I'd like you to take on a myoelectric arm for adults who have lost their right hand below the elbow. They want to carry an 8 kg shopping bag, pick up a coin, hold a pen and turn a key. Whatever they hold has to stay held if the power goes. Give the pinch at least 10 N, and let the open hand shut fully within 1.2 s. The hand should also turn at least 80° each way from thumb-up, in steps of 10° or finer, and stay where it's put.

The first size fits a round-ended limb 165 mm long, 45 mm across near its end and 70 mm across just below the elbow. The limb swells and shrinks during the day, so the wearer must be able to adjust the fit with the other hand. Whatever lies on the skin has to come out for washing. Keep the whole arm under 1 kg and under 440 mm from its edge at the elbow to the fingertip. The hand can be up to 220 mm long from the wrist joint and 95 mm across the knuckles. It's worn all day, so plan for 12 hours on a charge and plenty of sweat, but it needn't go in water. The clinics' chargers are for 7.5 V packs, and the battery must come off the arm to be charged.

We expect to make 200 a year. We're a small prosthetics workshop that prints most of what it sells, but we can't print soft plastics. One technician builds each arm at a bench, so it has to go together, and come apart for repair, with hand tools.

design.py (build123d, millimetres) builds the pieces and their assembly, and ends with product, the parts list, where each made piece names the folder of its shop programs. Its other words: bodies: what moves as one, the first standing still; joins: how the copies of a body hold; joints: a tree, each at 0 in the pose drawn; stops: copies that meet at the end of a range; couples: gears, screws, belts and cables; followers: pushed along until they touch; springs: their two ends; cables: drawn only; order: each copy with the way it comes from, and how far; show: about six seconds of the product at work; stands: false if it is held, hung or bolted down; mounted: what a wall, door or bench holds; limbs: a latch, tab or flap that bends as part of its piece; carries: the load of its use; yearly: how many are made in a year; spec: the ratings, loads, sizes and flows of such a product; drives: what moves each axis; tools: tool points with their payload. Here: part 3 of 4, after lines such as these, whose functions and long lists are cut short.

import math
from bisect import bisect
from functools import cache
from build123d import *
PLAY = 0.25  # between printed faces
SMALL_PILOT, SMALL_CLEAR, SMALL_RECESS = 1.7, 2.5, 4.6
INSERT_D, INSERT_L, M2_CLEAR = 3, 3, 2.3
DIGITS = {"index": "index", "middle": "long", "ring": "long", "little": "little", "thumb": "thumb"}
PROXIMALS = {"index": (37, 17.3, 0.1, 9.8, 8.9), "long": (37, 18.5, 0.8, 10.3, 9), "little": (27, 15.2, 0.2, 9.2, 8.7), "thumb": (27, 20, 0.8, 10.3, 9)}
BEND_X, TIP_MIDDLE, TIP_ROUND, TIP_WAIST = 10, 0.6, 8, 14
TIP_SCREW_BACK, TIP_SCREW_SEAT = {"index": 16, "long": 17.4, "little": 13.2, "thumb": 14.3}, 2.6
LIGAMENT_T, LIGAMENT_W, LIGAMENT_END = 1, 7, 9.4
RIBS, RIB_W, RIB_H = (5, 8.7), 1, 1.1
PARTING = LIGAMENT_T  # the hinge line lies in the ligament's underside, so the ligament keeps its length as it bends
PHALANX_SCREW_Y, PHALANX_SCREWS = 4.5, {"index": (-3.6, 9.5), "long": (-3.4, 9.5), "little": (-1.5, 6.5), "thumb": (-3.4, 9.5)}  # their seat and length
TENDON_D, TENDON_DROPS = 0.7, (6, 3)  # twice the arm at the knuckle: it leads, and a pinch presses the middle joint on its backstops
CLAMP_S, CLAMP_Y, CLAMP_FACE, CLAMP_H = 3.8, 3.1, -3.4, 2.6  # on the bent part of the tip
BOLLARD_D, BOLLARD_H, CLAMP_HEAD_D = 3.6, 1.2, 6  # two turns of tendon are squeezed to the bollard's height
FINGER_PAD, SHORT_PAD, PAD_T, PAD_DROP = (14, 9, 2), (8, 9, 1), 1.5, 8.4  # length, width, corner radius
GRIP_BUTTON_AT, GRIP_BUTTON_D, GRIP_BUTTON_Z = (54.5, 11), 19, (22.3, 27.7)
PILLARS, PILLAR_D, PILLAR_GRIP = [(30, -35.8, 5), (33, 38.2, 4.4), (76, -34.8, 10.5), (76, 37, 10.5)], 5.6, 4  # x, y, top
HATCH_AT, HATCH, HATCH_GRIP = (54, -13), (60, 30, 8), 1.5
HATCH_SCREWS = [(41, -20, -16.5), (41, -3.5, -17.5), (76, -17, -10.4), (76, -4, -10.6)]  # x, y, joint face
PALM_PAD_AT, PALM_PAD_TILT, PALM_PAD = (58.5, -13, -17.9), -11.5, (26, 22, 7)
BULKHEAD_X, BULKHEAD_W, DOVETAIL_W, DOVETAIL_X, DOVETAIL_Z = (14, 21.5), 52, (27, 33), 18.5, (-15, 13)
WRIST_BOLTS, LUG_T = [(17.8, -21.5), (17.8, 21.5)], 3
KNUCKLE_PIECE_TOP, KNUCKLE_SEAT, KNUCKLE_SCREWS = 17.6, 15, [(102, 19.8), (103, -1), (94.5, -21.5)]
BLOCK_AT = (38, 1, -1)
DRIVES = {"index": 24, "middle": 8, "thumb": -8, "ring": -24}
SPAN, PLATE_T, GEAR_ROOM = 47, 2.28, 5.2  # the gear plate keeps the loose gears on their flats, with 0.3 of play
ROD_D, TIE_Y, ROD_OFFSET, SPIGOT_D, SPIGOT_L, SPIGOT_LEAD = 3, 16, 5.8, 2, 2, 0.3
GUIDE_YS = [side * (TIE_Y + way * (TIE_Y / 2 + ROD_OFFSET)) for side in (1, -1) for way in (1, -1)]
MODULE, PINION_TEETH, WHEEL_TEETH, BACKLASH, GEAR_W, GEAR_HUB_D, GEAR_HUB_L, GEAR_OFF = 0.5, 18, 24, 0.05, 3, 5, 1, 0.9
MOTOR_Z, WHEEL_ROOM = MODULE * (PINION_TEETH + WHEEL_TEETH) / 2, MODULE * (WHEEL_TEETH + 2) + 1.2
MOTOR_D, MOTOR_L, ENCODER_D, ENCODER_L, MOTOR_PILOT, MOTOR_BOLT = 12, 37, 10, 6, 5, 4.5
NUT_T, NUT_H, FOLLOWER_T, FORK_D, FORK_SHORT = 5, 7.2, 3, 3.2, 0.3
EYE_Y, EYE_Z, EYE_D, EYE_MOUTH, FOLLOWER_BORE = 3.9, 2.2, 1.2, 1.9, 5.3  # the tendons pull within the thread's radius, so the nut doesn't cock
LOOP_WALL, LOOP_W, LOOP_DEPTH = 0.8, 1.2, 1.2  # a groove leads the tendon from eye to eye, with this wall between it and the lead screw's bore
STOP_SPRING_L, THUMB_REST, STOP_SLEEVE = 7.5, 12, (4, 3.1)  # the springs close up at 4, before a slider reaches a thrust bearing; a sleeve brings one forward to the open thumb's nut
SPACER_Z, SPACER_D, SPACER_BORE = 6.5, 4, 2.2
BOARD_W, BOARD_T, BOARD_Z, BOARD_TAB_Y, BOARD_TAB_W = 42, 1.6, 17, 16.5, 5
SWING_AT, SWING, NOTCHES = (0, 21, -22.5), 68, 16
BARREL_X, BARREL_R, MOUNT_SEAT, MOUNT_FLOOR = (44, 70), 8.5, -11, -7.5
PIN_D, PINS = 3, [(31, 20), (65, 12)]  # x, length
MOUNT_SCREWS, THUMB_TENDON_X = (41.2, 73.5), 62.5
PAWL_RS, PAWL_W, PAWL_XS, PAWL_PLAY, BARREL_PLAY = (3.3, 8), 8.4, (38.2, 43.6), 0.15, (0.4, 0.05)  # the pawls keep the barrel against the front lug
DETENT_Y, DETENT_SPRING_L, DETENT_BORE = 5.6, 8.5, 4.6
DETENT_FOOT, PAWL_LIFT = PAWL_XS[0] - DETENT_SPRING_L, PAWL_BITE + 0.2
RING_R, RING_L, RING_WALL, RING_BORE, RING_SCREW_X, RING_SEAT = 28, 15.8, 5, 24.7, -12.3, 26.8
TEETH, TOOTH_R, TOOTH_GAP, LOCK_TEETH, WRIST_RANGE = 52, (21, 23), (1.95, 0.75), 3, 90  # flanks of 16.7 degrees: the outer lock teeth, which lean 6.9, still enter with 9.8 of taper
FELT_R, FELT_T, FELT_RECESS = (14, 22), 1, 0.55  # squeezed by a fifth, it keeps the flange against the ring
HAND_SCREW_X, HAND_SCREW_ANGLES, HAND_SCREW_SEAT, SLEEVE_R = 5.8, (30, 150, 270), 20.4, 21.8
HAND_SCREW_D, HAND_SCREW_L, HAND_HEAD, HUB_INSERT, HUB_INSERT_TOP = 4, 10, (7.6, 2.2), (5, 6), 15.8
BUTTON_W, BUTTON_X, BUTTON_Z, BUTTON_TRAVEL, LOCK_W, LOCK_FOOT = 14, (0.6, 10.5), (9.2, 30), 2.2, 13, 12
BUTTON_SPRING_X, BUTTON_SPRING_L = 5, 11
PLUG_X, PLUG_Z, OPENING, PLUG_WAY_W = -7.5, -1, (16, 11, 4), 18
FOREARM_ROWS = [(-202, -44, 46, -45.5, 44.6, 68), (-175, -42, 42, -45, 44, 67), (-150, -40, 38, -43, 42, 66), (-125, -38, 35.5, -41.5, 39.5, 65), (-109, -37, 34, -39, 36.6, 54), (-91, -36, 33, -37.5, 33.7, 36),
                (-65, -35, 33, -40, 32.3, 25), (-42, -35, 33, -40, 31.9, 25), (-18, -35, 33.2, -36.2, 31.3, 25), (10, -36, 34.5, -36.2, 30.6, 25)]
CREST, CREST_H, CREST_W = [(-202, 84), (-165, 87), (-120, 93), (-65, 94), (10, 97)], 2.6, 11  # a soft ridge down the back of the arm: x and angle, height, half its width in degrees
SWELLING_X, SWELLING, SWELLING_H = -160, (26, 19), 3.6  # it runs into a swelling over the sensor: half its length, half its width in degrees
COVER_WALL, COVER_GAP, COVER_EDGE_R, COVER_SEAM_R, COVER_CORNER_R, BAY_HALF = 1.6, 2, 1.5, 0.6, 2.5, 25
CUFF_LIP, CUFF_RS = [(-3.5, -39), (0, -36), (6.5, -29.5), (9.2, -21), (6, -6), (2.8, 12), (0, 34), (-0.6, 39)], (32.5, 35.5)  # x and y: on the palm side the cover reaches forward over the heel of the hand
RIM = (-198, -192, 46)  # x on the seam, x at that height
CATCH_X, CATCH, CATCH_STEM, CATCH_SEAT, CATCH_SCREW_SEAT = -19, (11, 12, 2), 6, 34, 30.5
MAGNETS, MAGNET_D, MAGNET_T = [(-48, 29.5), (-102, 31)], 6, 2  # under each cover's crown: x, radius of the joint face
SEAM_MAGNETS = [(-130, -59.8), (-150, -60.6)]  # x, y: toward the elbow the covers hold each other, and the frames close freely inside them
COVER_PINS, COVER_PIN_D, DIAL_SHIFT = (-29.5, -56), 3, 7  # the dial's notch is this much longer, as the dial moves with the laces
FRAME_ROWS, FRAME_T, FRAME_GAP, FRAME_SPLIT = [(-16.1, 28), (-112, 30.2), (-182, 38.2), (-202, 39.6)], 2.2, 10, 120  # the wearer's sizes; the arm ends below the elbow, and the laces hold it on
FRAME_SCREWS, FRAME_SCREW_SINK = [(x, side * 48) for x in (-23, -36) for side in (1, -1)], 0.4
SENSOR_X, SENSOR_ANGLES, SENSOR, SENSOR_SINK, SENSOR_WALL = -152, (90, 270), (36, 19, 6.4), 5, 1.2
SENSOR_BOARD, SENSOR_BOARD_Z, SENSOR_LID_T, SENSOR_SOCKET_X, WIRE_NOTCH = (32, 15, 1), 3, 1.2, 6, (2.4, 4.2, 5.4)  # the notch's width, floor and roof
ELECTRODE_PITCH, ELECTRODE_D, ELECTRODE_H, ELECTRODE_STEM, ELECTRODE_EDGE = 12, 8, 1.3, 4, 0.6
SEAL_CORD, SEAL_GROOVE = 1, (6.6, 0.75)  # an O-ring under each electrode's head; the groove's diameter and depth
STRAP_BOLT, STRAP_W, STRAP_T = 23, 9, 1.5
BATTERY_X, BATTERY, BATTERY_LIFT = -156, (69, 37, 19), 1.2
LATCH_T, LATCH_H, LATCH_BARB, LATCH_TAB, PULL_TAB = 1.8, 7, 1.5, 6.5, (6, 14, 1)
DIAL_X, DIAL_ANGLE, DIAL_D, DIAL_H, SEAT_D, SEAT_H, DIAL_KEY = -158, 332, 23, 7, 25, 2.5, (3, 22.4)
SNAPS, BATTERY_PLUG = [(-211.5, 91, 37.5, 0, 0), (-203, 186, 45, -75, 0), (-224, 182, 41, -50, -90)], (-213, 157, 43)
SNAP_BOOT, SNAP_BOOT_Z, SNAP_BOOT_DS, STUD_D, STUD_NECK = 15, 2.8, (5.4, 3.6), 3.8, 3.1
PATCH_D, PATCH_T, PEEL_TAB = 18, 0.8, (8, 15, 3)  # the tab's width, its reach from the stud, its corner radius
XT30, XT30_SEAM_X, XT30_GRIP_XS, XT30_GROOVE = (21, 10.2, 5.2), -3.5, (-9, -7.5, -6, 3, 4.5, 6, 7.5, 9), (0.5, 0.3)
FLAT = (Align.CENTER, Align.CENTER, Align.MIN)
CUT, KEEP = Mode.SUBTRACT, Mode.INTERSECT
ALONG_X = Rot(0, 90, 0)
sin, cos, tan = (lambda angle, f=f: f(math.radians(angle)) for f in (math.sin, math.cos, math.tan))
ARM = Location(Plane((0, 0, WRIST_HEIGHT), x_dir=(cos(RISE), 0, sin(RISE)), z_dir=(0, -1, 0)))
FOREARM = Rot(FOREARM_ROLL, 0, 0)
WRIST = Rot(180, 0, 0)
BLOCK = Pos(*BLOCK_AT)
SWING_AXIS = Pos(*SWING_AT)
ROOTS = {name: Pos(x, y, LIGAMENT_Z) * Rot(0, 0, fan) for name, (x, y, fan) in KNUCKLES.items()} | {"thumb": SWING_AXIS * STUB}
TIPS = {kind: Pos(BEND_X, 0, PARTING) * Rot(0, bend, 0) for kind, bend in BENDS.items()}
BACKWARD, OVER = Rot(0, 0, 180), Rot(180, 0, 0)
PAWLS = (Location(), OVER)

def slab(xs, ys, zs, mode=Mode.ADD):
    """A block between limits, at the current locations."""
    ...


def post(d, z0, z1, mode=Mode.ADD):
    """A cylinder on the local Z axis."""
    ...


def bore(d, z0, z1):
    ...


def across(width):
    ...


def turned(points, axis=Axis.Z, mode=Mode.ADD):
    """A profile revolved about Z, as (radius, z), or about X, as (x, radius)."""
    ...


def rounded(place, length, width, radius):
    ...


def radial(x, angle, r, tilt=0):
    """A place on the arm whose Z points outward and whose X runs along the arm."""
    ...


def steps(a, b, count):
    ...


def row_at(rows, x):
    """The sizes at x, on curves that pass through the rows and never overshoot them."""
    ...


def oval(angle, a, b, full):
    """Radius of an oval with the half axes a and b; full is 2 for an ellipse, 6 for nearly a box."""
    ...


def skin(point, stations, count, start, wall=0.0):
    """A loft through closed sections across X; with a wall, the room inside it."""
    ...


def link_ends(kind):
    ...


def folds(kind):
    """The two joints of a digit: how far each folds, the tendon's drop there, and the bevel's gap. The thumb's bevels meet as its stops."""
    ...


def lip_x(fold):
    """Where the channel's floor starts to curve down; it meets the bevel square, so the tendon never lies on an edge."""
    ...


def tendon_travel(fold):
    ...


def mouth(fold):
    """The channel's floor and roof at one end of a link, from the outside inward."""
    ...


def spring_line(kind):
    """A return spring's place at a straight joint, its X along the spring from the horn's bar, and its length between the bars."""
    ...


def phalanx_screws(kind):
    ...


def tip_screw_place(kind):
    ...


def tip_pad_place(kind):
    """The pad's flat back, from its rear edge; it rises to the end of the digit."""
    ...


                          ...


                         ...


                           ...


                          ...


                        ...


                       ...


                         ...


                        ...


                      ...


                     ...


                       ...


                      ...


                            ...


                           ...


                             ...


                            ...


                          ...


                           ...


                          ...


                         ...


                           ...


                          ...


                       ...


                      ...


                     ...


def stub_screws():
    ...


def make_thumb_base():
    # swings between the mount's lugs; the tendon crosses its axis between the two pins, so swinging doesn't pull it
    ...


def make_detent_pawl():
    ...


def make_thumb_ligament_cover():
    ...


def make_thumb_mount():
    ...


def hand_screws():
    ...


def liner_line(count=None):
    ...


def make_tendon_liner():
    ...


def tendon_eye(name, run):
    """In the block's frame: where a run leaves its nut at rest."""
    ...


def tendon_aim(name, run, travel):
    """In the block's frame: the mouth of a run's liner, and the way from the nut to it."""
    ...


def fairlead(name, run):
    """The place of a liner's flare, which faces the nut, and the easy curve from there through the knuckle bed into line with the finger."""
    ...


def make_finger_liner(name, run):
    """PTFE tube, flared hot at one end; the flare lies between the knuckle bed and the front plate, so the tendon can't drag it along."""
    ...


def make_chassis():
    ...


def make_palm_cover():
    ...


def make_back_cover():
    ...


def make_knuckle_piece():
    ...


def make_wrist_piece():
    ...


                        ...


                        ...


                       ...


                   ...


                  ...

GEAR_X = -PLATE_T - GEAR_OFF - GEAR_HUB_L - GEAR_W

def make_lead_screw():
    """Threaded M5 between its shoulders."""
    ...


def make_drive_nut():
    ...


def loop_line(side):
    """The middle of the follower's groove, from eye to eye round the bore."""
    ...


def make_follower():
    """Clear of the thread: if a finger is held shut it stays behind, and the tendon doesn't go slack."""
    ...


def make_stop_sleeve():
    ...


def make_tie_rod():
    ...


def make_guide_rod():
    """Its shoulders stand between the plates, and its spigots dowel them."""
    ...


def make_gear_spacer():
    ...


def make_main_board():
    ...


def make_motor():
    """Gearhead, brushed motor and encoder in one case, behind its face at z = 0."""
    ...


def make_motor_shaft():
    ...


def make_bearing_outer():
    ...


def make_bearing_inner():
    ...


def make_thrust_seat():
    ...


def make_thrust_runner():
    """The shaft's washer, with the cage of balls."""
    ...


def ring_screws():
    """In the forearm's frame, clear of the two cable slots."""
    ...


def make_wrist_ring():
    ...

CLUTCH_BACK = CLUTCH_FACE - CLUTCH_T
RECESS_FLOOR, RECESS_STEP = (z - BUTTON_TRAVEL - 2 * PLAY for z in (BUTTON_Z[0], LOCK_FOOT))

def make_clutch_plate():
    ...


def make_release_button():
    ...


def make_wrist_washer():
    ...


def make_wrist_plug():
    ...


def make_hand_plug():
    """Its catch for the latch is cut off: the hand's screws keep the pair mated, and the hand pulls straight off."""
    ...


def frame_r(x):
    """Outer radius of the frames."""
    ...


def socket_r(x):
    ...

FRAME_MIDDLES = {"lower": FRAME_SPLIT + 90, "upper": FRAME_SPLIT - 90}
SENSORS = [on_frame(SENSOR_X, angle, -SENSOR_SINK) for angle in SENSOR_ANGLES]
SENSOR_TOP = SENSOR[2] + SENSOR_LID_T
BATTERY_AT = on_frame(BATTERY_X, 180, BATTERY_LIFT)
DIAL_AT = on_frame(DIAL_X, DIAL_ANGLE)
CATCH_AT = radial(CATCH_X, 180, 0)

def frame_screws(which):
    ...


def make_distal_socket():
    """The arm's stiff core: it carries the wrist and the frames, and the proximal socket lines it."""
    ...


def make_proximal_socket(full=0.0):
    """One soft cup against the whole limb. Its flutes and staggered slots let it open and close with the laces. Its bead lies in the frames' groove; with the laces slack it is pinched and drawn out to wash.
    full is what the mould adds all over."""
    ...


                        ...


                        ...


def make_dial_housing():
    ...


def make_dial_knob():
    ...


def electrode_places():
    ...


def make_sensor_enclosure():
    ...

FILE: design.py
def make_sensor_cover():
    with BuildPart() as lid:
        extrude(rounded(Location(), *SENSOR[:2], 5), SENSOR_LID_T)
        with Locations(*[(way * (SENSOR[0] / 2 - SENSOR_WALL - PLAY - 0.5), 0) for way in (1, -1)]):
            slab(across(1), across(8), (-0.6, 0))
        with Locations(*[(SENSOR_SOCKET_X, way * (SENSOR[1] - SENSOR_WALL) / 2) for way in (1, -1)]):
            slab(across(WIRE_NOTCH[0] - 2 * PLAY), across(SENSOR_WALL), (WIRE_NOTCH[2] - SENSOR[2], 0))
    return lid.part


def make_sensor_strap():
    with BuildPart() as strap:
        with BuildSketch():
            SlotCenterToCenter(2 * STRAP_BOLT, STRAP_W)
            with Locations((STRAP_BOLT, 0), (-STRAP_BOLT, 0)):
                Circle(M2_CLEAR / 2, mode=CUT)
        extrude(amount=STRAP_T)
    return strap.part


def make_sensor_board():
    with BuildPart() as board:
        extrude(rounded(Location(), *SENSOR_BOARD[:2], 3), SENSOR_BOARD[2])
        with Locations(*electrode_places()):
            Hole(1.1)
    return board.part


ELECTRODE_TAP_DEPTH, ELECTRODE_DRILL_DEPTH = 2.6, 3.3


def make_electrode():
    with BuildPart() as electrode:
        turned([(0, -ELECTRODE_H), (ELECTRODE_D / 2 - ELECTRODE_EDGE, -ELECTRODE_H), (ELECTRODE_D / 2, ELECTRODE_EDGE - ELECTRODE_H), (ELECTRODE_D / 2, 0), (ELECTRODE_STEM / 2, 0), (ELECTRODE_STEM / 2, SENSOR_BOARD_Z), (0, SENSOR_BOARD_Z)])
        bore(2, SENSOR_BOARD_Z - ELECTRODE_TAP_DEPTH, SENSOR_BOARD_Z)  # tapped M2
        bore(1.6, SENSOR_BOARD_Z - ELECTRODE_DRILL_DEPTH, SENSOR_BOARD_Z)
    return electrode.part


def make_battery():
    with BuildPart() as pack:
        with BuildSketch(Plane.YZ):
            with Locations((0, BATTERY[2] / 2)):
                SlotOverall(*BATTERY[1:])
        extrude(amount=BATTERY[0] / 2, both=True)
        extrude(rounded(Pos(-BATTERY[0] / 2, 0, BATTERY[2]), 2 * PULL_TAB[0], PULL_TAB[1], 3), -PULL_TAB[2])
    return pack.part


# ---------------------------------------------------------------- forearm covers

def forearm_point(x, angle):
    y0, y1, z0, z1, bay = row_at(FOREARM_ROWS, x)
    limb = oval(angle, y1 if cos(angle) > 0 else -y0, z1 if sin(angle) > 0 else -z0, 2.1)
    box = oval(angle, BAY_HALF if cos(angle) > 0 else bay, BAY_HALF, 7)
    aside = (angle - row_at(CREST, x)[0] + 180) % 360 - 180
    swelling = math.exp(-math.hypot((x - SWELLING_X) / SWELLING[0], aside / SWELLING[1]) ** 4)
    crest = max(sin(angle), 0) ** 2 / (1 + (aside / CREST_W) ** 2) / (1 + math.exp((SWELLING_X - x) * 2 / SWELLING[0]))
    r = (limb ** 20 + box ** 20) ** (1 / 20) + CREST_H * crest * (1 - swelling / 2) + SWELLING_H * swelling
    return Vector(x, r * cos(angle), r * sin(angle))


@cache
def forearm_skin(wall, start):
    return skin(forearm_point, steps(FOREARM_ROWS[0][0] - bool(wall), -wall if wall else FOREARM_ROWS[-1][0], 28), 72, start, wall)


def forearm_cover(side):
    """side is 1 for the cover on the back of the arm, -1 for that on the palm side."""
    crown = 180 - 90 * side
    with BuildPart() as room:
        add(forearm_skin(COVER_WALL, crown + 180))
        with Locations(*[radial(x, crown, r) for x, r in MAGNETS]):
            bore(MAGNET_D + 3, 0, 20)
        with Locations(*SEAM_MAGNETS):
            bore(MAGNET_D + 2.6, *across(10))
            slab(across(MAGNET_D + 2.6), (-10, 0), across(10), CUT)
        for x in COVER_PINS:
            with Locations(radial(x, crown, frame_r(x))):
                bore(COVER_PIN_D, 0.4 - FRAME_T, 20)
                bore(COVER_PIN_D + 3, 0.3, 20)
        with Locations(CATCH_AT):
            slab(across(CATCH[0] + 3), across(CATCH[1] + 3), (CATCH_SEAT - 2, 40), CUT)
    with BuildPart() as cover:
        add(forearm_skin(0, crown + 180))
        with BuildSketch():
            with BuildLine():
                cuff = Spline(*CUFF_LIP) if side < 0 else Line((0, CUFF_LIP[0][1]), (0, CUFF_LIP[-1][1]))
                Polyline(cuff @ 1, (20, CUFF_LIP[-1][1]), (20, CUFF_LIP[0][1]), cuff @ 0)
            make_face()
        extrude(amount=50, both=True, mode=CUT)
        fillet(cover.faces().sort_by(Axis.X)[-1].edges(), COVER_EDGE_R)
        with BuildSketch(Plane.XZ) as half:
            with BuildLine():
                edge = ThreePointArc((RIM[0], side * COVER_GAP / 2), (RIM[0] + 0.3 * (RIM[1] - RIM[0]), side * RIM[2] / 2), (RIM[1] + 1, side * (RIM[2] + 3)))
                Polyline(edge @ 1, (20, side * (RIM[2] + 3)), (20, side * COVER_GAP / 2), edge @ 0)
            make_face()
            if side < 0:  # these corners lie against the body
                fillet(half.vertices().sort_by_distance(edge @ 0)[0], COVER_CORNER_R)
        extrude(amount=80, both=True, mode=KEEP)
        cut = (cover.faces().filter_by(GeomType.CYLINDER) + cover.faces().filter_by(Plane.XY)).edges()
        fillet([edge for edge in cut if cut.count(edge) == 1], COVER_SEAM_R)
        add(room.part, mode=CUT)
        with Locations(ALONG_X):
            bore(2 * RING_R + 0.6, -COVER_WALL - 1, 1)
        turned([(0, 0), (0, CUFF_RS[0]), (20, CUFF_RS[1]), (20, 0)], Axis.X, CUT)  # room for the hand to turn
        with Locations(*SEAM_MAGNETS):
            post(MAGNET_D + 2, 0, side * COVER_GAP)
            bore(MAGNET_D + 0.3, 0, side * MAGNET_T)
        with Locations(*[radial(x, crown, r) for x, r in MAGNETS]):
            bore(MAGNET_D + 0.3, 0, MAGNET_T)
        with Locations(CATCH_AT):
            slab(across(CATCH[0] + 2 * PLAY), across(CATCH[1] + 2 * PLAY), (CATCH_SEAT, 40), CUT)
            bore(CATCH_STEM + 2 * PLAY, 25, 40)
        if side < 0:
            with Locations(DIAL_AT * Pos(0, DIAL_SHIFT, 0)):
                bore(SEAT_D + 1.5, -10, 20)
                slab(across(SEAT_D + 1.5), (-SEAT_D - DIAL_SHIFT, 0), (-10, 20), CUT)
    return cover.part


def make_outer_forearm_cover(): return forearm_cover(1)
def make_inner_forearm_cover(): return forearm_cover(-1)


def make_cover_catch():
    """Laps both covers' edges; its stem stands on the socket."""
    with BuildPart() as catch:
        extrude(rounded(Pos(0, 0, CATCH_SEAT), *CATCH[:2], 1.5), CATCH[2])
        chamfer(catch.edges().group_by(Axis.Z)[-1], 0.5)
        post(CATCH_STEM, socket_r(CATCH_X - CATCH_STEM / 2), CATCH_SEAT)
        bore(SMALL_CLEAR, 20, 40)
        bore(SMALL_RECESS - 0.2, CATCH_SCREW_SEAT, 40)
    return catch.part


# ---------------------------------------------------------------- other bought parts, and springs

def screw(d, length, head_d, head_h, point):
    """A pan head screw with a cross recess, its shank toward -z."""
    with BuildPart() as fastener:
        tip = [(0.1 * d, -length), (d / 2, 0.8 * d - length)] if point else [(0.38 * d, -length), (d / 2, 0.12 * d - length)]
        turned([(0, -length), *tip, (d / 2, 0), (head_d / 2, 0), (head_d / 2, 0.55 * head_h), (0.33 * head_d, head_h), (0, head_h)])
        with Locations(Location(), Rot(0, 0, 90)):
            slab(across(0.55 * head_d), across(0.13 * head_d), (0.45 * head_h, head_h), CUT)
    return fastener.part


def make_small_screw(length): return screw(2.2, length, 4.2, 1.83, True)
def make_large_screw(): return screw(2.9, 9.5, 5.5, 2.41, True)
def make_m2_screw(length): return screw(2, length, 4, 1.6, False)
def make_m16_screw(length): return screw(1.6, length, 3.2, 1.3, False)


def make_tendon_screw():
    """A pan head with a washer formed on it."""
    with BuildPart() as fastener:
        add(screw(2.2, 6.5, 4.2, 1.83, True))
        post(CLAMP_HEAD_D, 0, 0.6)
    return fastener.part


def make_hand_screw():
    """A button head with a hexagon socket."""
    r, (head_d, head_h) = HAND_SCREW_D / 2, HAND_HEAD
    with BuildPart() as fastener:
        turned([(0, -HAND_SCREW_L), (r - 0.45, -HAND_SCREW_L), (r, 0.5 - HAND_SCREW_L), (r, 0), (head_d / 2, 0), (head_d / 2, 0.35), (head_d / 2 - 0.35, 0.9), (1.55, head_h), (0, head_h)])
        with BuildSketch(Plane.XY.offset(head_h)):
            RegularPolygon(1.25, 6, major_radius=False)
        extrude(amount=-1.3, mode=CUT)
    return fastener.part

def make_electrode_seal():
    with BuildPart() as ring:
        Torus((ELECTRODE_STEM + SEAL_CORD) / 2, SEAL_CORD / 2)
    return ring.part


def tube(outer, inner, z0, z1):
    with BuildPart() as part:
        post(outer, z0, z1)
        if inner:
            Hole(inner / 2)
    return part.part


SPRINGS = {**{kind: (0.45, 4.2, spring_line(kind)[1]) for kind in ("index", "long", "thumb")}, "little": (0.4, 3.8, spring_line("little")[1]),
           "stop": (0.5, 4.2, STOP_SPRING_L), "button": (0.45, 4.5, BUTTON_SPRING_L), "detent": (0.7, 4.2, DETENT_SPRING_L)}


def spring(kind):
    wire, outer, length = SPRINGS[kind]
    return tube(outer, outer - 2 * wire, 0, length)


def make_return_spring(): return spring("long")
def make_little_return_spring(): return spring("little")
def make_thumb_return_spring(): return spring("thumb")
def make_stop_spring(): return spring("stop")
def make_button_spring(): return spring("button")
def make_detent_spring(): return spring("detent")
def make_insert(): return tube(INSERT_D, 2, -INSERT_L, 0)
def make_hub_insert(): return tube(HUB_INSERT[0], HAND_SCREW_D, -HUB_INSERT[1], 0)
def make_magnet(): return tube(MAGNET_D, 0, 0, MAGNET_T)
def make_vibrator(): return tube(10, 0, 0, 2.7)


def make_dowel(length):
    with BuildPart() as pin:
        post(PIN_D, 0, length)
        chamfer(pin.edges().filter_by(GeomType.CIRCLE), 0.3)
    return pin.part


def make_grip_button():
    low, top = GRIP_BUTTON_Z
    with BuildPart() as button:
        post(GRIP_BUTTON_D, 0, top - low)
        fillet(button.edges().group_by(Axis.Z)[-1], 0.9)
    return button.part


def make_snap_lead():
    """The moulded head of an electrode lead, its boot toward +X."""
    with BuildPart() as head:
        post(12, 0, 6)
        fillet(head.edges().group_by(Axis.Z)[-1], 2.5)
        with Locations(Pos(0, 0, SNAP_BOOT_Z) * ALONG_X):
            Cone(SNAP_BOOT_DS[0] / 2, SNAP_BOOT_DS[1] / 2, SNAP_BOOT, align=FLAT)
        bore(STUD_D + 0.1, 0.9, 3)
        bore(STUD_NECK + 0.1, 0, 1)
    return head.part


def make_skin_electrode():
    with BuildPart() as patch:
        post(PATCH_D, -PATCH_T, 0)
        extrude(rounded(Pos(0, -PEEL_TAB[1] / 2, 0), *PEEL_TAB), -PATCH_T)
        turned([(0, 0), (STUD_NECK / 2, 0), (STUD_NECK / 2, 0.9), (STUD_D / 2, 1.3), (STUD_D / 2, 2), (STUD_NECK / 2 - 0.2, 2.8), (0, 2.8)])
    return patch.part


def make_battery_plug():
    """A mated XT30 pair."""
    with BuildPart() as plug:
        Box(*XT30, align=FLAT)
        chamfer(plug.edges().filter_by(Axis.X).group_by(Axis.Y)[0], 1.2)
        width, depth = XT30_GROOVE
        with Locations(*[(x, 0, z) for x in (XT30_SEAM_X, *XT30_GRIP_XS) for z in (0, XT30[2])]):
            Box(width, XT30[1], 2 * depth, mode=CUT)
        with Locations(*[(XT30_SEAM_X, y, 0) for y in across(XT30[1])]):
            Box(width, 2 * depth, XT30[2], align=FLAT, mode=CUT)
    return plug.part


# ---------------------------------------------------------------- where things lie, in the arm's frame

ACROSS = Location(Plane.YZ)
MIDDLES = {name: ROOTS[name] * Pos(PROXIMALS[kind][0], 0, 0) for name, kind in DIGITS.items()}
HALFWAYS = {name: ROOTS[name] * Pos(PROXIMALS[kind][0] / 2, 0, 0) for name, kind in DIGITS.items()}
TIP_BENDS = {name: MIDDLES[name] * TIPS[kind] for name, kind in DIGITS.items()}
PHALANX_SEATS = {name: [ROOTS[name] * place * Pos(0, 0, PHALANX_SCREWS[kind][0]) * OVER for place in phalanx_screws(kind)] for name, kind in DIGITS.items()}
PULPS = {name: MIDDLES[name] * tip_pad_place(kind) for name, kind in DIGITS.items()}
SPRING_SEATS = {name: [ROOTS[name] * end * spring_line(kind)[0] for end in link_ends(kind)] for name, kind in DIGITS.items()}
LONG, SHORT = ("index", "middle", "ring"), ("little", "thumb")
CHANNELS = {name: BLOCK * Pos(0, y, 0) * ACROSS for name, y in DRIVES.items()}
MOTORS = {name: place * Pos(0, MOTOR_Z, 0) for name, place in CHANNELS.items()}
BEARINGS = [place * end for place in CHANNELS.values() for end in (Pos(0, 0, -PLATE_T) * OVER, Pos(0, 0, SPAN + PLATE_T))]  # flanges outward
THRUSTS = [place * end for place in CHANNELS.values() for end in (Location(), Pos(0, 0, SPAN) * OVER)]
FINGER_DRIVES = [name for name in DRIVES if name != "thumb"]
TIES, GUIDES = ([BLOCK * Pos(0, y, 0) * ACROSS for y in ys] for ys in ((TIE_Y, -TIE_Y), GUIDE_YS))
NUT_X, THUMB_NUT_X, TURNED = SPAN - STOP_SPRING_L - NUT_T, STOP_SPRING_L + THUMB_REST + NUT_T, Rot(0, 180, 0)
WHEEL_TURN = Rot(0, 0, 90 + 180 / WHEEL_TEETH)
NUTS = {"index": Pos(0, 0, NUT_X) * BACKWARD, "middle": Pos(0, 0, NUT_X), "thumb": Pos(0, 0, THUMB_NUT_X) * TURNED, "ring": Pos(0, 0, NUT_X)}
FOLLOWERS = {"index": Pos(0, 0, NUT_X) * TURNED, "middle": Pos(0, 0, NUT_X) * OVER, "thumb": Pos(0, 0, THUMB_NUT_X) * BACKWARD, "ring": Pos(0, 0, NUT_X) * OVER}
THUMB_GUIDE = GUIDES[-1]
STOP_SEATS = [place * Pos(0, 0, THUMB_REST * (place is THUMB_GUIDE)) for place in GUIDES + TIES] + [place * Pos(0, 0, SPAN - STOP_SPRING_L) for place in GUIDES + TIES]
GEAR_PLATE_X = -2 * PLATE_T - GEAR_ROOM
MAIN_BOARD = BLOCK * Pos(SPAN / 2, 0, BOARD_Z)
VIBRATOR = BLOCK * Pos(GEAR_PLATE_X, 0, 1) * Rot(0, -90, 0)
CROWNS = [FOREARM * radial(x, angle, r) for angle in SENSOR_ANGLES for x, r in MAGNETS]
MAGNET_SEATS = {"Upper frame-1": [place * OVER for place in CROWNS[:2]], "Lower frame-1": [place * OVER for place in CROWNS[2:]],
                "Outer forearm cover-1": CROWNS[:2] + [FOREARM * Pos(*xy) for xy in SEAM_MAGNETS], "Inner forearm cover-1": CROWNS[2:] + [FOREARM * Pos(*xy) * OVER for xy in SEAM_MAGNETS]}
STRAP_BOLTS = [FOREARM * place * Pos(way * STRAP_BOLT, 0, SENSOR_TOP) for place in SENSORS for way in (1, -1)]
ELECTRODES = [FOREARM * place * each for place in SENSORS for each in electrode_places()]
SNAP_PLACES, PATCH_PLACES = ([FOREARM * radial(*snap[:3]) * Rot(0, 0, snap[k]) for snap in SNAPS] for k in (3, 4))
PLUG_PLACE = FOREARM * radial(*BATTERY_PLUG)

if __name__ == "__main__":
    long_phalanx, long_cover, long_tip, long_tip_cover = make_long_phalanx(), make_long_cover(), make_long_tip(), make_long_tip_cover()
    long_ligament, short_ligament, finger_pad, short_pad = make_long_ligament(), make_short_ligament(), make_finger_pad(), make_short_pad()
    return_spring, stop_spring, insert, magnet = make_return_spring(), make_stop_spring(), make_insert(), make_magnet()
    motor, motor_shaft, pinion, wheel, lead_screw = make_motor(), make_motor_shaft(), make_pinion(), make_wheel(), make_lead_screw()
    drive_nut, follower, tie_rod, guide_rod, gear_spacer = make_drive_nut(), make_follower(), make_tie_rod(), make_guide_rod(), make_gear_spacer()
    bearing_outer, bearing_inner, thrust_seat, thrust_runner = make_bearing_outer(), make_bearing_inner(), make_thrust_seat(), make_thrust_runner()
    enclosure, sensor_cover, strap, sensor_board, electrode = make_sensor_enclosure(), make_sensor_cover(), make_sensor_strap(), make_sensor_board(), make_electrode()
    snap_lead, skin_electrode, electrode_seal, long_tip_pad = make_snap_lead(), make_skin_electrode(), make_electrode_seal(), make_long_tip_pad()
    mid_screw, long_screw, large_screw, hand_screw, hub_insert = make_small_screw(6.5), make_small_screw(9.5), make_large_screw(), make_hand_screw(), make_hub_insert()
    little_return_spring, thumb_return_spring, detent_pawl, detent_spring, tendon_screw = make_little_return_spring(), make_thumb_return_spring(), make_detent_pawl(), make_detent_spring(), make_tendon_screw()
    m2x3, m2x5, m2x6, m2x10, m16x4, m16x6 = make_m2_screw(3), make_m2_screw(5), make_m2_screw(6), make_m2_screw(10), make_m16_screw(4), make_m16_screw(6)
    assembly = Compound(children=[
        ARM * FOREARM * make_distal_socket(),  # Distal socket-1
        ARM * FOREARM * make_proximal_socket(),  # Proximal socket-1
        ARM * FOREARM * make_lower_frame(),  # Lower frame-1
        ARM * FOREARM * make_upper_frame(),  # Upper frame-1
        *[ARM * FOREARM * place * Pos(0, 0, -FRAME_SCREW_SINK) * mid_screw for which in FRAME_MIDDLES for place in frame_screws(which)],  # Frame screw
        ARM * FOREARM * make_outer_forearm_cover(),  # Outer forearm cover-1
        ARM * FOREARM * make_inner_forearm_cover(),  # Inner forearm cover-1
        *[ARM * place * magnet for places in MAGNET_SEATS.values() for place in places],  # Magnet
        ARM * FOREARM * CATCH_AT * make_cover_catch(),  # Cover catch-1
        ARM * FOREARM * CATCH_AT * Pos(0, 0, CATCH_SCREW_SEAT) * long_screw,  # Catch screw-1
        ARM * FOREARM * BATTERY_AT * make_battery(),  # Battery-1
        ARM * FOREARM * DIAL_AT * make_dial_housing(),  # Dial housing-1
        ARM * FOREARM * DIAL_AT * make_dial_knob(),  # Dial knob-1
        *[ARM * FOREARM * place * enclosure for place in SENSORS],  # Sensor enclosure
        *[ARM * FOREARM * place * Pos(0, 0, SENSOR_BOARD_Z) * sensor_board for place in SENSORS],  # Sensor board
        *[ARM * FOREARM * place * Pos(0, 0, SENSOR[2]) * sensor_cover for place in SENSORS],  # Sensor cover
        *[ARM * FOREARM * place * Pos(0, 0, SENSOR_TOP) * strap for place in SENSORS],  # Sensor strap
        *[ARM * place * electrode for place in ELECTRODES],  # Electrode
        *[ARM * place * Pos(0, 0, SEAL_GROOVE[1] / 2) * electrode_seal for place in ELECTRODES],  # Electrode seal
        *[ARM * place * Pos(0, 0, SENSOR_BOARD_Z + SENSOR_BOARD[2]) * m2x3 for place in ELECTRODES],  # Electrode screw
        *[ARM * place * insert for place in STRAP_BOLTS],  # Insert
        *[ARM * place * Pos(0, 0, STRAP_T) * m2x5 for place in STRAP_BOLTS],  # Strap bolt
        *[ARM * place * skin_electrode for place in PATCH_PLACES],  # Skin electrode
        ARM * SNAP_PLACES[0] * snap_lead,  # Blue snap lead-1
        ARM * SNAP_PLACES[1] * snap_lead,  # Green snap lead-1
        ARM * SNAP_PLACES[2] * snap_lead,  # Red snap lead-1
        ARM * PLUG_PLACE * make_battery_plug(),  # Battery plug-1
        ARM * WRIST * make_wrist_ring(),  # Wrist ring-1
        *[ARM * FOREARM * place * Pos(0, 0, RING_SEAT) * large_screw for place in ring_screws()],  # Ring screw
        ARM * Pos(CLUTCH_BACK - PLAY - FELT_RECESS, 0, 0) * ALONG_X * make_wrist_washer(),  # Wrist washer-1
        ARM * WRIST * make_clutch_plate(),  # Clutch plate-1
        *[ARM * WRIST * place * Pos(0, 0, HUB_INSERT_TOP) * hub_insert for place in hand_screws()],  # Hub insert
        ARM * WRIST * make_release_button(),  # Release button-1
        ARM * WRIST * Pos(BUTTON_SPRING_X, 0, RECESS_FLOOR) * make_button_spring(),  # Button spring-1
        ARM * WRIST * Pos(0, 0, PLUG_Z) * make_wrist_plug(),  # Wrist plug-1
        ARM * WRIST * Pos(0, 0, PLUG_Z) * make_hand_plug(),  # Hand plug-1
        *[ARM * WRIST * place * Pos(0, 0, HAND_SCREW_SEAT) * hand_screw for place in hand_screws()],  # Hand screw
        ARM * make_wrist_piece(),  # Wrist piece-1
        ARM * make_chassis(),  # Chassis-1
        *[ARM * Pos(x, y, DOVETAIL_Z[1]) * insert for x, y in WRIST_BOLTS],  # Insert
        *[ARM * Pos(x, y, DOVETAIL_Z[1] + LUG_T) * m2x6 for x, y in WRIST_BOLTS],  # Wrist bolt
        ARM * make_tendon_liner(),  # Tendon liner-1
        ARM * make_finger_liner("index", 0),  # Index outer liner-1
        ARM * make_finger_liner("index", 1),  # Index inner liner-1
        ARM * make_finger_liner("middle", 0),  # Middle outer liner-1
        ARM * make_finger_liner("middle", 1),  # Middle inner liner-1
        ARM * make_finger_liner("ring", 0),  # Ring liner-1
        ARM * make_finger_liner("little", 0),  # Little liner-1
        ARM * make_back_cover(),  # Back cover-1
        *[ARM * Pos(x, y, top - PILLAR_GRIP) * OVER * long_screw for x, y, top in PILLARS],  # Back cover screw
        ARM * Pos(*GRIP_BUTTON_AT, GRIP_BUTTON_Z[0]) * make_grip_button(),  # Grip button-1
        ARM * make_palm_cover(),  # Palm cover-1
        *[ARM * Pos(x, y, z - HATCH_GRIP) * OVER * mid_screw for x, y, z in HATCH_SCREWS],  # Palm cover screw
        ARM * Pos(*PALM_PAD_AT) * Rot(0, PALM_PAD_TILT, 0) * OVER * make_palm_pad(),  # Palm pad-1
        ARM * make_knuckle_piece(),  # Knuckle piece-1
        *[ARM * Pos(x, y, KNUCKLE_SEAT) * long_screw for x, y in KNUCKLE_SCREWS],  # Knuckle screw
        ARM * BLOCK * Pos(-PLATE_T, 0, 0) * ACROSS * make_motor_plate(),  # Motor plate-1
        ARM * BLOCK * Pos(SPAN, 0, 0) * ACROSS * make_front_plate(),  # Front plate-1
        ARM * BLOCK * Pos(GEAR_PLATE_X, 0, 0) * ACROSS * make_gear_plate(),  # Gear plate-1
        *[ARM * place * tie_rod for place in TIES],  # Tie rod
        *[ARM * place * end * m16x6 for end in (Pos(0, 0, -PLATE_T) * OVER, Pos(0, 0, SPAN + PLATE_T)) for place in TIES],  # Tie screw
        *[ARM * place * guide_rod for place in GUIDES],  # Guide rod
        ARM * THUMB_GUIDE * make_stop_sleeve(),  # Stop sleeve-1
        *[ARM * place * stop_spring for place in STOP_SEATS],  # Stop spring
        *[ARM * place * Pos(0, SPACER_Z, GEAR_PLATE_X + PLATE_T) * gear_spacer for place in TIES],  # Gear spacer
        *[ARM * place * Pos(0, SPACER_Z, GEAR_PLATE_X) * OVER * m2x10 for place in TIES],  # Gear plate screw
        *[ARM * MOTORS[name] * motor for name in FINGER_DRIVES],  # Motor
        *[ARM * MOTORS[name] * Rot(0, 0, -90) * motor_shaft for name in FINGER_DRIVES],  # Motor shaft
        ARM * MOTORS["thumb"] * motor,  # Thumb motor-1
        ARM * MOTORS["thumb"] * Rot(0, 0, -90) * motor_shaft,  # Thumb motor shaft-1
        *[ARM * place * Pos(way * MOTOR_BOLT, 0, -PLATE_T) * OVER * m16x4 for place in MOTORS.values() for way in (1, -1)],  # Motor screw
        *[ARM * place * Pos(0, 0, GEAR_X) * Rot(0, 0, -90) * pinion for place in MOTORS.values()],  # Pinion
        *[ARM * place * Pos(0, 0, GEAR_X) * WHEEL_TURN * wheel for place in CHANNELS.values()],  # Wheel
        *[ARM * place * WHEEL_TURN * lead_screw for place in CHANNELS.values()],  # Lead screw
        *[ARM * place * bearing_outer for place in BEARINGS],  # Bearing outer ring
        *[ARM * place * bearing_inner for place in BEARINGS],  # Bearing inner ring
        *[ARM * place * thrust_seat for place in THRUSTS],  # Thrust seat
        *[ARM * place * thrust_runner for place in THRUSTS],  # Thrust runner
        *[ARM * CHANNELS[name] * NUTS[name] * drive_nut for name in DRIVES],  # Drive nut
        *[ARM * CHANNELS[name] * FOLLOWERS[name] * follower for name in DRIVES],  # Follower
        ARM * MAIN_BOARD * make_main_board(),  # Main board-1
        ARM * VIBRATOR * make_vibrator(),  # Vibrator-1
        ARM * SWING_AXIS * make_thumb_mount(),  # Thumb mount-1
        *[ARM * Pos(x, SWING_AT[1], MOUNT_FLOOR) * long_screw for x in MOUNT_SCREWS],  # Mount screw
        ARM * SWING_AXIS * Pos(PINS[0][0], 0, 0) * ALONG_X * make_dowel(PINS[0][1]),  # Rear thumb pin-1
        ARM * SWING_AXIS * Pos(PINS[1][0], 0, 0) * ALONG_X * make_dowel(PINS[1][1]),  # Front thumb pin-1
        *[ARM * SWING_AXIS * place * detent_pawl for place in PAWLS],  # Detent pawl
        *[ARM * SWING_AXIS * place * Pos(DETENT_FOOT, DETENT_Y, 0) * ALONG_X * detent_spring for place in PAWLS],  # Detent spring
        ARM * SWING_AXIS * make_thumb_base(),  # Thumb base-1
        ARM * SWING_AXIS * make_thumb_ligament_cover(),  # Thumb ligament cover-1
        *[ARM * SWING_AXIS * place * Pos(0, 0, PARTING + TIP_SCREW_SEAT) * mid_screw for place in stub_screws()],  # Thumb screw
        ARM * ROOTS["index"] * make_index_phalanx(),  # Index phalanx-1
        ARM * ROOTS["index"] * make_index_cover(),  # Index cover-1
        *[ARM * ROOTS[name] * long_phalanx for name in LONG[1:]],  # Long phalanx
        *[ARM * ROOTS[name] * long_cover for name in LONG[1:]],  # Long cover
        ARM * ROOTS["little"] * make_little_phalanx(),  # Little phalanx-1
        ARM * ROOTS["little"] * make_little_cover(),  # Little cover-1
        ARM * ROOTS["thumb"] * make_thumb_phalanx(),  # Thumb phalanx-1
        ARM * ROOTS["thumb"] * make_thumb_cover(),  # Thumb cover-1
        ARM * MIDDLES["index"] * make_index_tip(),  # Index tip-1
        ARM * MIDDLES["index"] * make_index_tip_cover(),  # Index tip cover-1
        *[ARM * MIDDLES[name] * long_tip for name in LONG[1:]],  # Long tip
        *[ARM * MIDDLES[name] * long_tip_cover for name in LONG[1:]],  # Long tip cover
        ARM * MIDDLES["little"] * make_little_tip(),  # Little tip-1
        ARM * MIDDLES["little"] * make_little_tip_cover(),  # Little tip cover-1
        ARM * MIDDLES["thumb"] * make_thumb_tip(),  # Thumb tip-1
        ARM * MIDDLES["thumb"] * make_thumb_tip_cover(),  # Thumb tip cover-1
        *[ARM * ROOTS[name] * long_ligament for name in LONG],  # Long ligament
        *[ARM * ROOTS[name] * short_ligament for name in SHORT],  # Short ligament
        *[ARM * place * ALONG_X * return_spring for name in LONG for place in SPRING_SEATS[name]],  # Return spring
        *[ARM * place * ALONG_X * little_return_spring for place in SPRING_SEATS["little"]],  # Little return spring
        *[ARM * place * ALONG_X * thumb_return_spring for place in SPRING_SEATS["thumb"]],  # Thumb return spring
        *[ARM * place * long_screw for name in (*LONG, "thumb") for place in PHALANX_SEATS[name]],  # Phalanx screw
        *[ARM * place * mid_screw for place in PHALANX_SEATS["little"]],  # Short phalanx screw
        *[ARM * MIDDLES[name] * tip_screw_place(kind) * Pos(0, 0, TIP_SCREW_SEAT) * mid_screw for name, kind in DIGITS.items()],  # Tip screw
        *[ARM * place * Pos(CLAMP_S, way * CLAMP_Y, CLAMP_FACE - BOLLARD_H) * OVER * tendon_screw for place in TIP_BENDS.values() for way in (1, -1)],  # Tendon screw
        ARM * PULPS["index"] * make_index_tip_pad(),  # Index tip pad-1
        *[ARM * PULPS[name] * long_tip_pad for name in LONG[1:]],  # Long tip pad
        ARM * PULPS["little"] * make_little_tip_pad(),  # Little tip pad-1
        ARM * PULPS["thumb"] * make_thumb_tip_pad(),  # Thumb tip pad-1
        *[ARM * HALFWAYS[name] * Pos(0, 0, -PAD_DROP) * OVER * finger_pad for name in LONG],  # Finger pad
        *[ARM * HALFWAYS[name] * Pos(0, 0, -PAD_DROP) * OVER * short_pad for name in SHORT],  # Short pad
    ])


# ---------------------------------------------------------------- the product

HAND = Location()
X, Y, Z = (1, 0, 0), (0, 1, 0), (0, 0, 1)
BACK, DOWN = (-1, 0, 0), (0, 0, -1)


def at(place, x=0, y=0, z=0):
    return [round(v, 3) for v in (ARM * place * Pos(x, y, z)).position]


def way(place, direction=Z):
    return [round(v, 5) for v in (ARM * place * Pos(*direction)).position - (ARM * place).position]


def copies(piece, *numbers):
    return [f"{piece}-{n}" for n in numbers]


def count(piece, many):
    return copies(piece, *range(1, many + 1))


def put(names, place=HAND, direction=Z, travel=25):
    return {"put": [names] if isinstance(names, str) else names, "from": way(place, direction), "travel": travel}


def each(piece, places, direction=Z, travel=15, first=1):
    return [put(f"{piece}-{k}", place, direction, travel) for k, place in enumerate(places, first)]


def group(name, first, rest, place=HAND, direction=Z, travel=40):
    """Built aside, then put in."""
    return [{"group": name, "steps": [{"put": [first]}, *rest]}, put("@" + name, place, direction, travel)]


def cable(d, finish, stations, shift=0.0, side=None):
    """stations: body, place, point and, where it doesn't simply run on to the next, direction. shift moves it sideways."""
    points, through = [Vector(at(place, *point)) for _, place, point, *_ in stations], []
    chords = [(b - a).normalized() for a, b in zip(points, points[1:])]
    for k, (body, place, _, *given) in enumerate(stations):
        runs = (Vector(way(place, *given)) if given else chords[max(k - 1, 0)] + chords[min(k, len(chords) - 1)]).normalized()
        aside = (Vector(way(place, side)) if side else Vector(way(place)).cross(runs)).normalized() * shift if shift else Vector()
        through.append([body, [round(v, 3) for v in points[k] + aside], [round(v, 4) for v in runs]])
    return {"d": d, "finish": finish, "through": through}


def wires(d, colours, stations, side=None):
    return [cable(d, f"{colour} plastic", stations, (k - (len(colours) - 1) / 2) * d, side) for k, colour in enumerate(colours)]


# phalanx, its cover, tip, its cover, ligament, pad under the phalanx, pad round the tip
LINKS = {"index": ("Index phalanx-1", "Index cover-1", "Index tip-1", "Index tip cover-1", "Long ligament-1", "Finger pad-1", "Index tip pad-1"),
         "middle": ("Long phalanx-1", "Long cover-1", "Long tip-1", "Long tip cover-1", "Long ligament-2", "Finger pad-2", "Long tip pad-1"),
         "ring": ("Long phalanx-2", "Long cover-2", "Long tip-2", "Long tip cover-2", "Long ligament-3", "Finger pad-3", "Long tip pad-2"),
         "little": ("Little phalanx-1", "Little cover-1", "Little tip-1", "Little tip cover-1", "Short ligament-1", "Short pad-1", "Little tip pad-1"),
         "thumb": ("Thumb phalanx-1", "Thumb cover-1", "Thumb tip-1", "Thumb tip cover-1", "Short ligament-2", "Short pad-2", "Thumb tip pad-1")}
MOTOR_PARTS = {name: (f"Motor-{k}", f"Motor shaft-{k}") for k, name in enumerate(FINGER_DRIVES, 1)} | {"thumb": ("Thumb motor-1", "Thumb motor shaft-1")}

# Drives. The motors are built to order, wound for 5.6 mN m an ampere: 3.9 mN m rated, 8.4 for the moment of gripping at the controller's 1.5 A limit, 11000 rpm while a finger closes.
# Through gearhead, spur pair and greased screw (24% in all) a finger's tendon gets 48 and 103 N, the thumb's 65 and 139 N. The screws lock themselves, so a grip is held without current.
# Each drive finds its zero by creeping into its stop springs until its current has risen by 0.08 A, which it has before they close up.
MOTOR_RPM, MOTOR_TORQUES, EFFICIENCY = 11000, (0.0039, 0.0084), 0.24
FINGER_GEARHEAD, THUMB_GEARHEAD, FINGER_SHARE, THUMB_SHARE = 4.9, 6.6, 0.85, 0.7  # the shares of the pull that are left after eyes and liners
TENDON_ARMS = {name: tendon_travel(folds(name)[0]) / math.radians(folds(name)[0][0]) / 1000 for name in DIGITS}  # at the knuckle, the mean over its range
TRAVELS = {name: sum(map(tendon_travel, folds(name))) for name in DIGITS}
PAYLOAD, PAYLOAD_SHARES = 8, {"index": 1 / 3, "middle": 1 / 3, "ring": 1 / 6, "little": 1 / 6}  # a bag's handle lies on the pads of the hooked fingers
LINERS = ["Index outer liner", "Index inner liner", "Middle outer liner", "Middle inner liner", "Ring liner", "Little liner"]
SNAP_COLOURS = {"Blue": "#5f6fa6", "Green": "#3f9e55", "Red": "#7a3328"}

bodies = {"forearm": [],
          "hand": ["Clutch plate-1", "Wrist plug-1", "Hand plug-1", "Button spring-1", *count("Hub insert", 3), *count("Hand screw", 3), "Wrist piece-1", "Chassis-1", "Tendon liner-1", *copies("Insert", 5, 6), *count("Wrist bolt", 2), "Back cover-1",
                   *count("Back cover screw", 4), "Grip button-1", "Palm cover-1", *count("Palm cover screw", 4), "Palm pad-1", "Knuckle piece-1", *count("Knuckle screw", 3), "Motor plate-1", "Front plate-1",
                   "Gear plate-1", *count("Tie rod", 2), *count("Tie screw", 4), *count("Guide rod", 4), *count("Stop spring", 12), *count("Gear spacer", 2), *count("Gear plate screw", 2), *count("Motor", 3), "Thumb motor-1",
                   *count("Motor screw", 8), *count("Bearing outer ring", 8), *count("Thrust seat", 8), "Main board-1", "Vibrator-1", "Thumb mount-1", *count("Mount screw", 2), "Rear thumb pin-1", "Front thumb pin-1",
                   *count("Detent spring", 2), "Stop sleeve-1", *[f"{liner}-1" for liner in LINERS]],
          "release button": ["Release button-1"], "dial": ["Dial knob-1"], "detent 1": ["Detent pawl-1"], "detent 2": ["Detent pawl-2"],
          "thumb base": ["Thumb base-1", "Thumb ligament cover-1", *count("Thumb screw", 2)]}
joints = [{"name": "wrist", "type": "hinge", "on": "forearm", "moves": "hand", "at": at(HAND), "axis": way(HAND, X), "range": [-WRIST_RANGE, WRIST_RANGE], "after": {"release": BUTTON_TRAVEL}, "holds_by": ["Release button-1", "Wrist ring-1"]},
          {"name": "release", "type": "slide", "on": "hand", "moves": "release button", "at": at(WRIST, BUTTON_SPRING_X, 0, BUTTON_Z[0]), "axis": way(WRIST, DOWN), "range": [0, BUTTON_TRAVEL]},
          {"name": "thumb swing", "type": "hinge", "on": "hand", "moves": "thumb base", "at": at(SWING_AXIS, sum(BARREL_X) / 2), "axis": way(HAND, X), "range": [0, SWING], "holds_by": ["Detent pawl-1", "Thumb base-1"]},
          *[{"name": f"detent {k}", "type": "slide", "on": "hand", "moves": f"detent {k}", "at": at(SWING_AXIS * place, sum(PAWL_XS) / 2, DETENT_Y), "axis": way(HAND, BACK), "range": [0, PAWL_LIFT]} for k, place in enumerate(PAWLS, 1)],
          {"name": "dial", "type": "hinge", "on": "forearm", "moves": "dial", "at": at(FOREARM * DIAL_AT), "axis": way(FOREARM * DIAL_AT), "holds_by": ["Dial housing-1", "Dial knob-1"]}]
stops = [{"joint": "wrist", "at": end, "between": ["Clutch plate-1", "Wrist ring-1"]} for end in (-WRIST_RANGE, WRIST_RANGE)]
stops += [{"joint": "thumb swing", "at": end, "between": ["Thumb base-1", "Thumb mount-1"]} for end in (0, SWING)]
stops += [{"joint": "release", "at": 0, "between": ["Release button-1", "Wrist ring-1"]}, {"joint": "release", "at": BUTTON_TRAVEL, "between": ["Release button-1", "Clutch plate-1"]}]
springs = [{"copy": "Button spring-1", "from": ["hand", at(WRIST, BUTTON_SPRING_X, 0, RECESS_FLOOR)], "to": ["release button", at(WRIST, BUTTON_SPRING_X, 0, RECESS_FLOOR + BUTTON_SPRING_L)]},
           *[{"copy": f"Detent spring-{k}", "from": ["hand", at(SWING_AXIS * place, DETENT_FOOT, DETENT_Y)], "to": [f"detent {k}", at(SWING_AXIS * place, PAWL_XS[0], DETENT_Y)]} for k, place in enumerate(PAWLS, 1)]]
followers = [{"joint": f"detent {k}", "between": [f"Detent pawl-{k}", "Thumb base-1"], "toward": -1} for k in (1, 2)]
joins = [["Wrist plug-1", "Clutch plate-1", "glue"], ["Hand plug-1", "Wrist piece-1", "glue"],  # glued while mated, so they stay in line
         ["Grip button-1", "Back cover-1", "glue"], ["Palm pad-1", "Palm cover-1", "glue"], ["Vibrator-1", "Gear plate-1", "glue"],
         ["Rear thumb pin-1", "Thumb mount-1", "glue"], ["Front thumb pin-1", "Thumb mount-1", "glue"], ["Battery-1", "Lower frame-1", "snap"],
         ["Dial housing-1", "Upper frame-1", "glue"], ["Wrist washer-1", "Distal socket-1", "glue"],
         *[[f"Skin electrode-{k}", f"{colour} snap lead-1", "snap"] for k, colour in enumerate(SNAP_COLOURS, 1)],
         *[[f"Stop spring-{k}", "Stop sleeve-1" if k == len(GUIDES) else "Motor plate-1" if k < 7 else "Front plate-1", "glue"] for k in range(1, 13)],  # a drop on the last coil; the others run free on the rod
         *[[rod, "Motor plate-1", "glue"] for rod in count("Guide rod", 4)], ["Stop sleeve-1", "Guide rod-4", "glue"],
         *[[f"Insert-{k}", host, "press"] for k, host in enumerate(["Upper frame-1"] * 2 + ["Lower frame-1"] * 2 + ["Chassis-1"] * 2, 1)],  # knurled, and pressed in hot
         *[[insert, "Clutch plate-1", "press"] for insert in count("Hub insert", 3)],
         *[[f"Magnet-{k}", host, "glue"] for k, host in enumerate([host for host, places in MAGNET_SEATS.items() for _ in places], 1)],
         *[[*copies("Magnet", *pair), "magnet"] for pair in ((1, 5), (2, 6), (3, 9), (4, 10), (7, 11), (8, 12))],
         *[[f"Sensor cover-{k}", f"{other}-{k}", "glue"] for k in (1, 2) for other in ("Sensor enclosure", "Sensor strap")]]  # with silicone, which keeps sweat out and peels off for service
couples, drives, cables, limbs, laid, lidded, screwed, tendon_steps = [], [], [], [], {}, {}, {}, []


def loop(drive, eye_y):
    """Half of a tendon's loop: from the crest of the follower's groove along its inner wall, and out through follower and nut."""
    ahead, up = (1, -1) if drive == "thumb" else (-1, 1)
    side, face = math.copysign(1, eye_y), (CHANNELS[drive] * NUTS[drive]).position.X
    floor, groove = face + ahead * (FOLLOWER_T - LOOP_DEPTH + TENDON_D / 2), loop_line(up)
    inward = lambda t: groove @ t + (groove.arc_center - groove @ t).normalized() * (LOOP_W - TENDON_D) / 2
    y, z = BLOCK_AT[1] + DRIVES[drive], BLOCK_AT[2]
    return [*[(f"{drive} nut", HAND, (floor, y + side * inward(t).X, z + inward(t).Y), (0, side * (groove % t).X, (groove % t).Y)) for t in (0.5, 0.7, 0.92)],
            *[(f"{drive} nut", HAND, (face + ahead * along, y + eye_y, z + up * EYE_Z), (-ahead, 0, 0)) for along in (1.3, 1.5 - NUT_T, 0.2 - NUT_T)]]

for k, (name, (phalanx, cover, tip, tip_cover, strip, under_pad, pulp)) in enumerate(LINKS.items(), 1):
    root, middle, bend, thumb = ROOTS[name], MIDDLES[name], TIP_BENDS[name], name == "thumb"
    base, first, second = "thumb base" if thumb else "hand", f"{name} proximal", f"{name} distal"
    near, far = folds(name)
    clamps = copies("Tendon screw", 2 * k - 1, 2 * k)
    fixings = count("Short phalanx screw", 2) if name == "little" else copies("Phalanx screw", 2 * (k - thumb) - 1, 2 * (k - thumb))
    pair = copies("Return spring", 2 * k - 1, 2 * k) if name in LONG else count(f"{name.title()} return spring", 2)
    bodies[first] = [phalanx, cover, strip, under_pad, *fixings, *pair]
    bodies[second] = [tip, tip_cover, pulp, f"Tip screw-{k}", *clamps]
    # The ligament's middle is held in the first link. Each end bends, and is keyed by its ribs under the lid of the next link
    length, lids = PROXIMALS[DIGITS[name]][0], ("Thumb ligament cover-1" if thumb else "Knuckle piece-1", tip_cover)
    for joint, on, moves, place, (end, *_), coil, seat, lid, side in zip((name, f"{name} tip"), (base, first), (first, second), (root, middle), (near, far), pair, SPRING_SEATS[name], lids, (-1, 1)):
        flexure, xs = f"{joint} flexure", sorted((side > 0) * length + side * x for x in (RIB_W / 2 + 0.1, LIGAMENT_END + 1))
        limbs.append({"name": flexure, "of": strip, "box": [[xs[0], -LIGAMENT_W, -2], [xs[1], LIGAMENT_W, 2]], "at": at(place), "axis": way(place, (0, side, 0)), "range": [0, end]})
        followers.append({"joint": flexure, "between": [flexure, lid], "toward": -1})
        joints.append({"name": joint, "type": "hinge", "on": on, "moves": moves, "at": at(place), "axis": way(place, Y), "range": [0, end], "flexes": flexure})
        springs.append({"copy": coil, "from": [base if side < 0 else second, at(seat)], "to": [first, at(seat, SPRINGS[DIGITS[name]][2])]})
    if thumb:
        stops += [{"joint": "thumb", "at": near[0], "between": [phalanx, "Thumb base-1"]}, {"joint": "thumb tip", "at": far[0], "between": [tip, phalanx]}]
    couples.append({"follows": f"{name} tip", "drive": name, "ratio": far[0] / near[0], "cable": True})  # one tendon bends both joints, which share its travel as the object allows
    joins += [[under_pad, phalanx, "glue"], [pulp, tip, "glue"]]
    for run, side in enumerate((0,) if name in ("ring", "little") else (1, -1)):
        beside, drive = side * (TENDON_D + 0.1) / 2, name if name in DRIVES else "ring"  # ring and little finger take one end each of the same cord, and so share its pull
        if thumb:
            liner = liner_line()
            start = [*loop(drive, -side * EYE_Y), *[("hand", HAND, tuple(liner @ t - (liner % t).cross(Vector(Z)).normalized() * side * TENDON_D / 2), tuple(liner % t)) for t in steps(0, 0.96, 10)],
                     ("hand", SWING_AXIS, (THUMB_TENDON_X - beside, 0, 2), DOWN)]
        else:
            curve = fairlead(name, run)[1]
            *looped, eye = loop(drive, tendon_eye(name, run).Y - DRIVES[drive])
            start = [*looped, (*eye[:3], tuple(tendon_aim(name, run, 0)[1])), *[("hand", HAND, tuple(curve @ t), tuple(curve % t)) for t in (0, 0.5, 1)]]
        lips = [(body, place, (sign * lip_x(fold), beside, -fold[1]), X) for body, place, fold, sign in ((base, root, near, -1), (first, root, near, 1), (first, middle, far, -1), (second, middle, far, 1))]
        low, high = Vector(mouth(near)[0][1][0], beside, 0.15 - near[1]), Vector(length - mouth(far)[0][1][0], beside, 0.15 - far[1])
        lips[1:3] = [(first, root, tuple(low - Vector(0.5, 0, 0.15)), X), *[(first, root, tuple(low + (high - low) * t), tuple(high - low)) for t in (0.2, 0.7)], (first, root, tuple(high + Vector(1, 0, -0.1)), X)]
        lap, r = side or 1, (BOLLARD_D + TENDON_D) / 2
        eight = [(second, bend, (CLAMP_S + r * cos(angle), lap * (post_side * CLAMP_Y + r * sin(angle)), CLAMP_FACE - BOLLARD_H / 2), (-post_side * sin(angle), lap * post_side * cos(angle), 0))
                 for post_side in (1, -1) for angle in steps(-45 * post_side, 225 * post_side, 4)]
        cables.append(cable(TENDON_D, "white plastic", [*start, *lips[not thumb:], (second, middle, (BEND_X - 1.5, beside, -far[1]), X), *eight]))  # UHMWPE braid, 600 N breaking load
    laid[name] = group(name, strip, [put(tip, root, DOWN, 10), put(phalanx, root, DOWN, 10)], root, Z, 20)
    lidded[name] = [put(cover, root, Z, 15), put(tip_cover, root, X, 10), put(pair, root, DOWN, 10)]
    screwed[name] = [put(fixings, root, DOWN, 20), put(f"Tip screw-{k}", bend, Z, 15), put(under_pad, root, DOWN, 5), put(pulp, PULPS[name], DOWN, 5)]
    tendon_steps += [put(clamp, bend, DOWN, 10) for clamp in clamps]
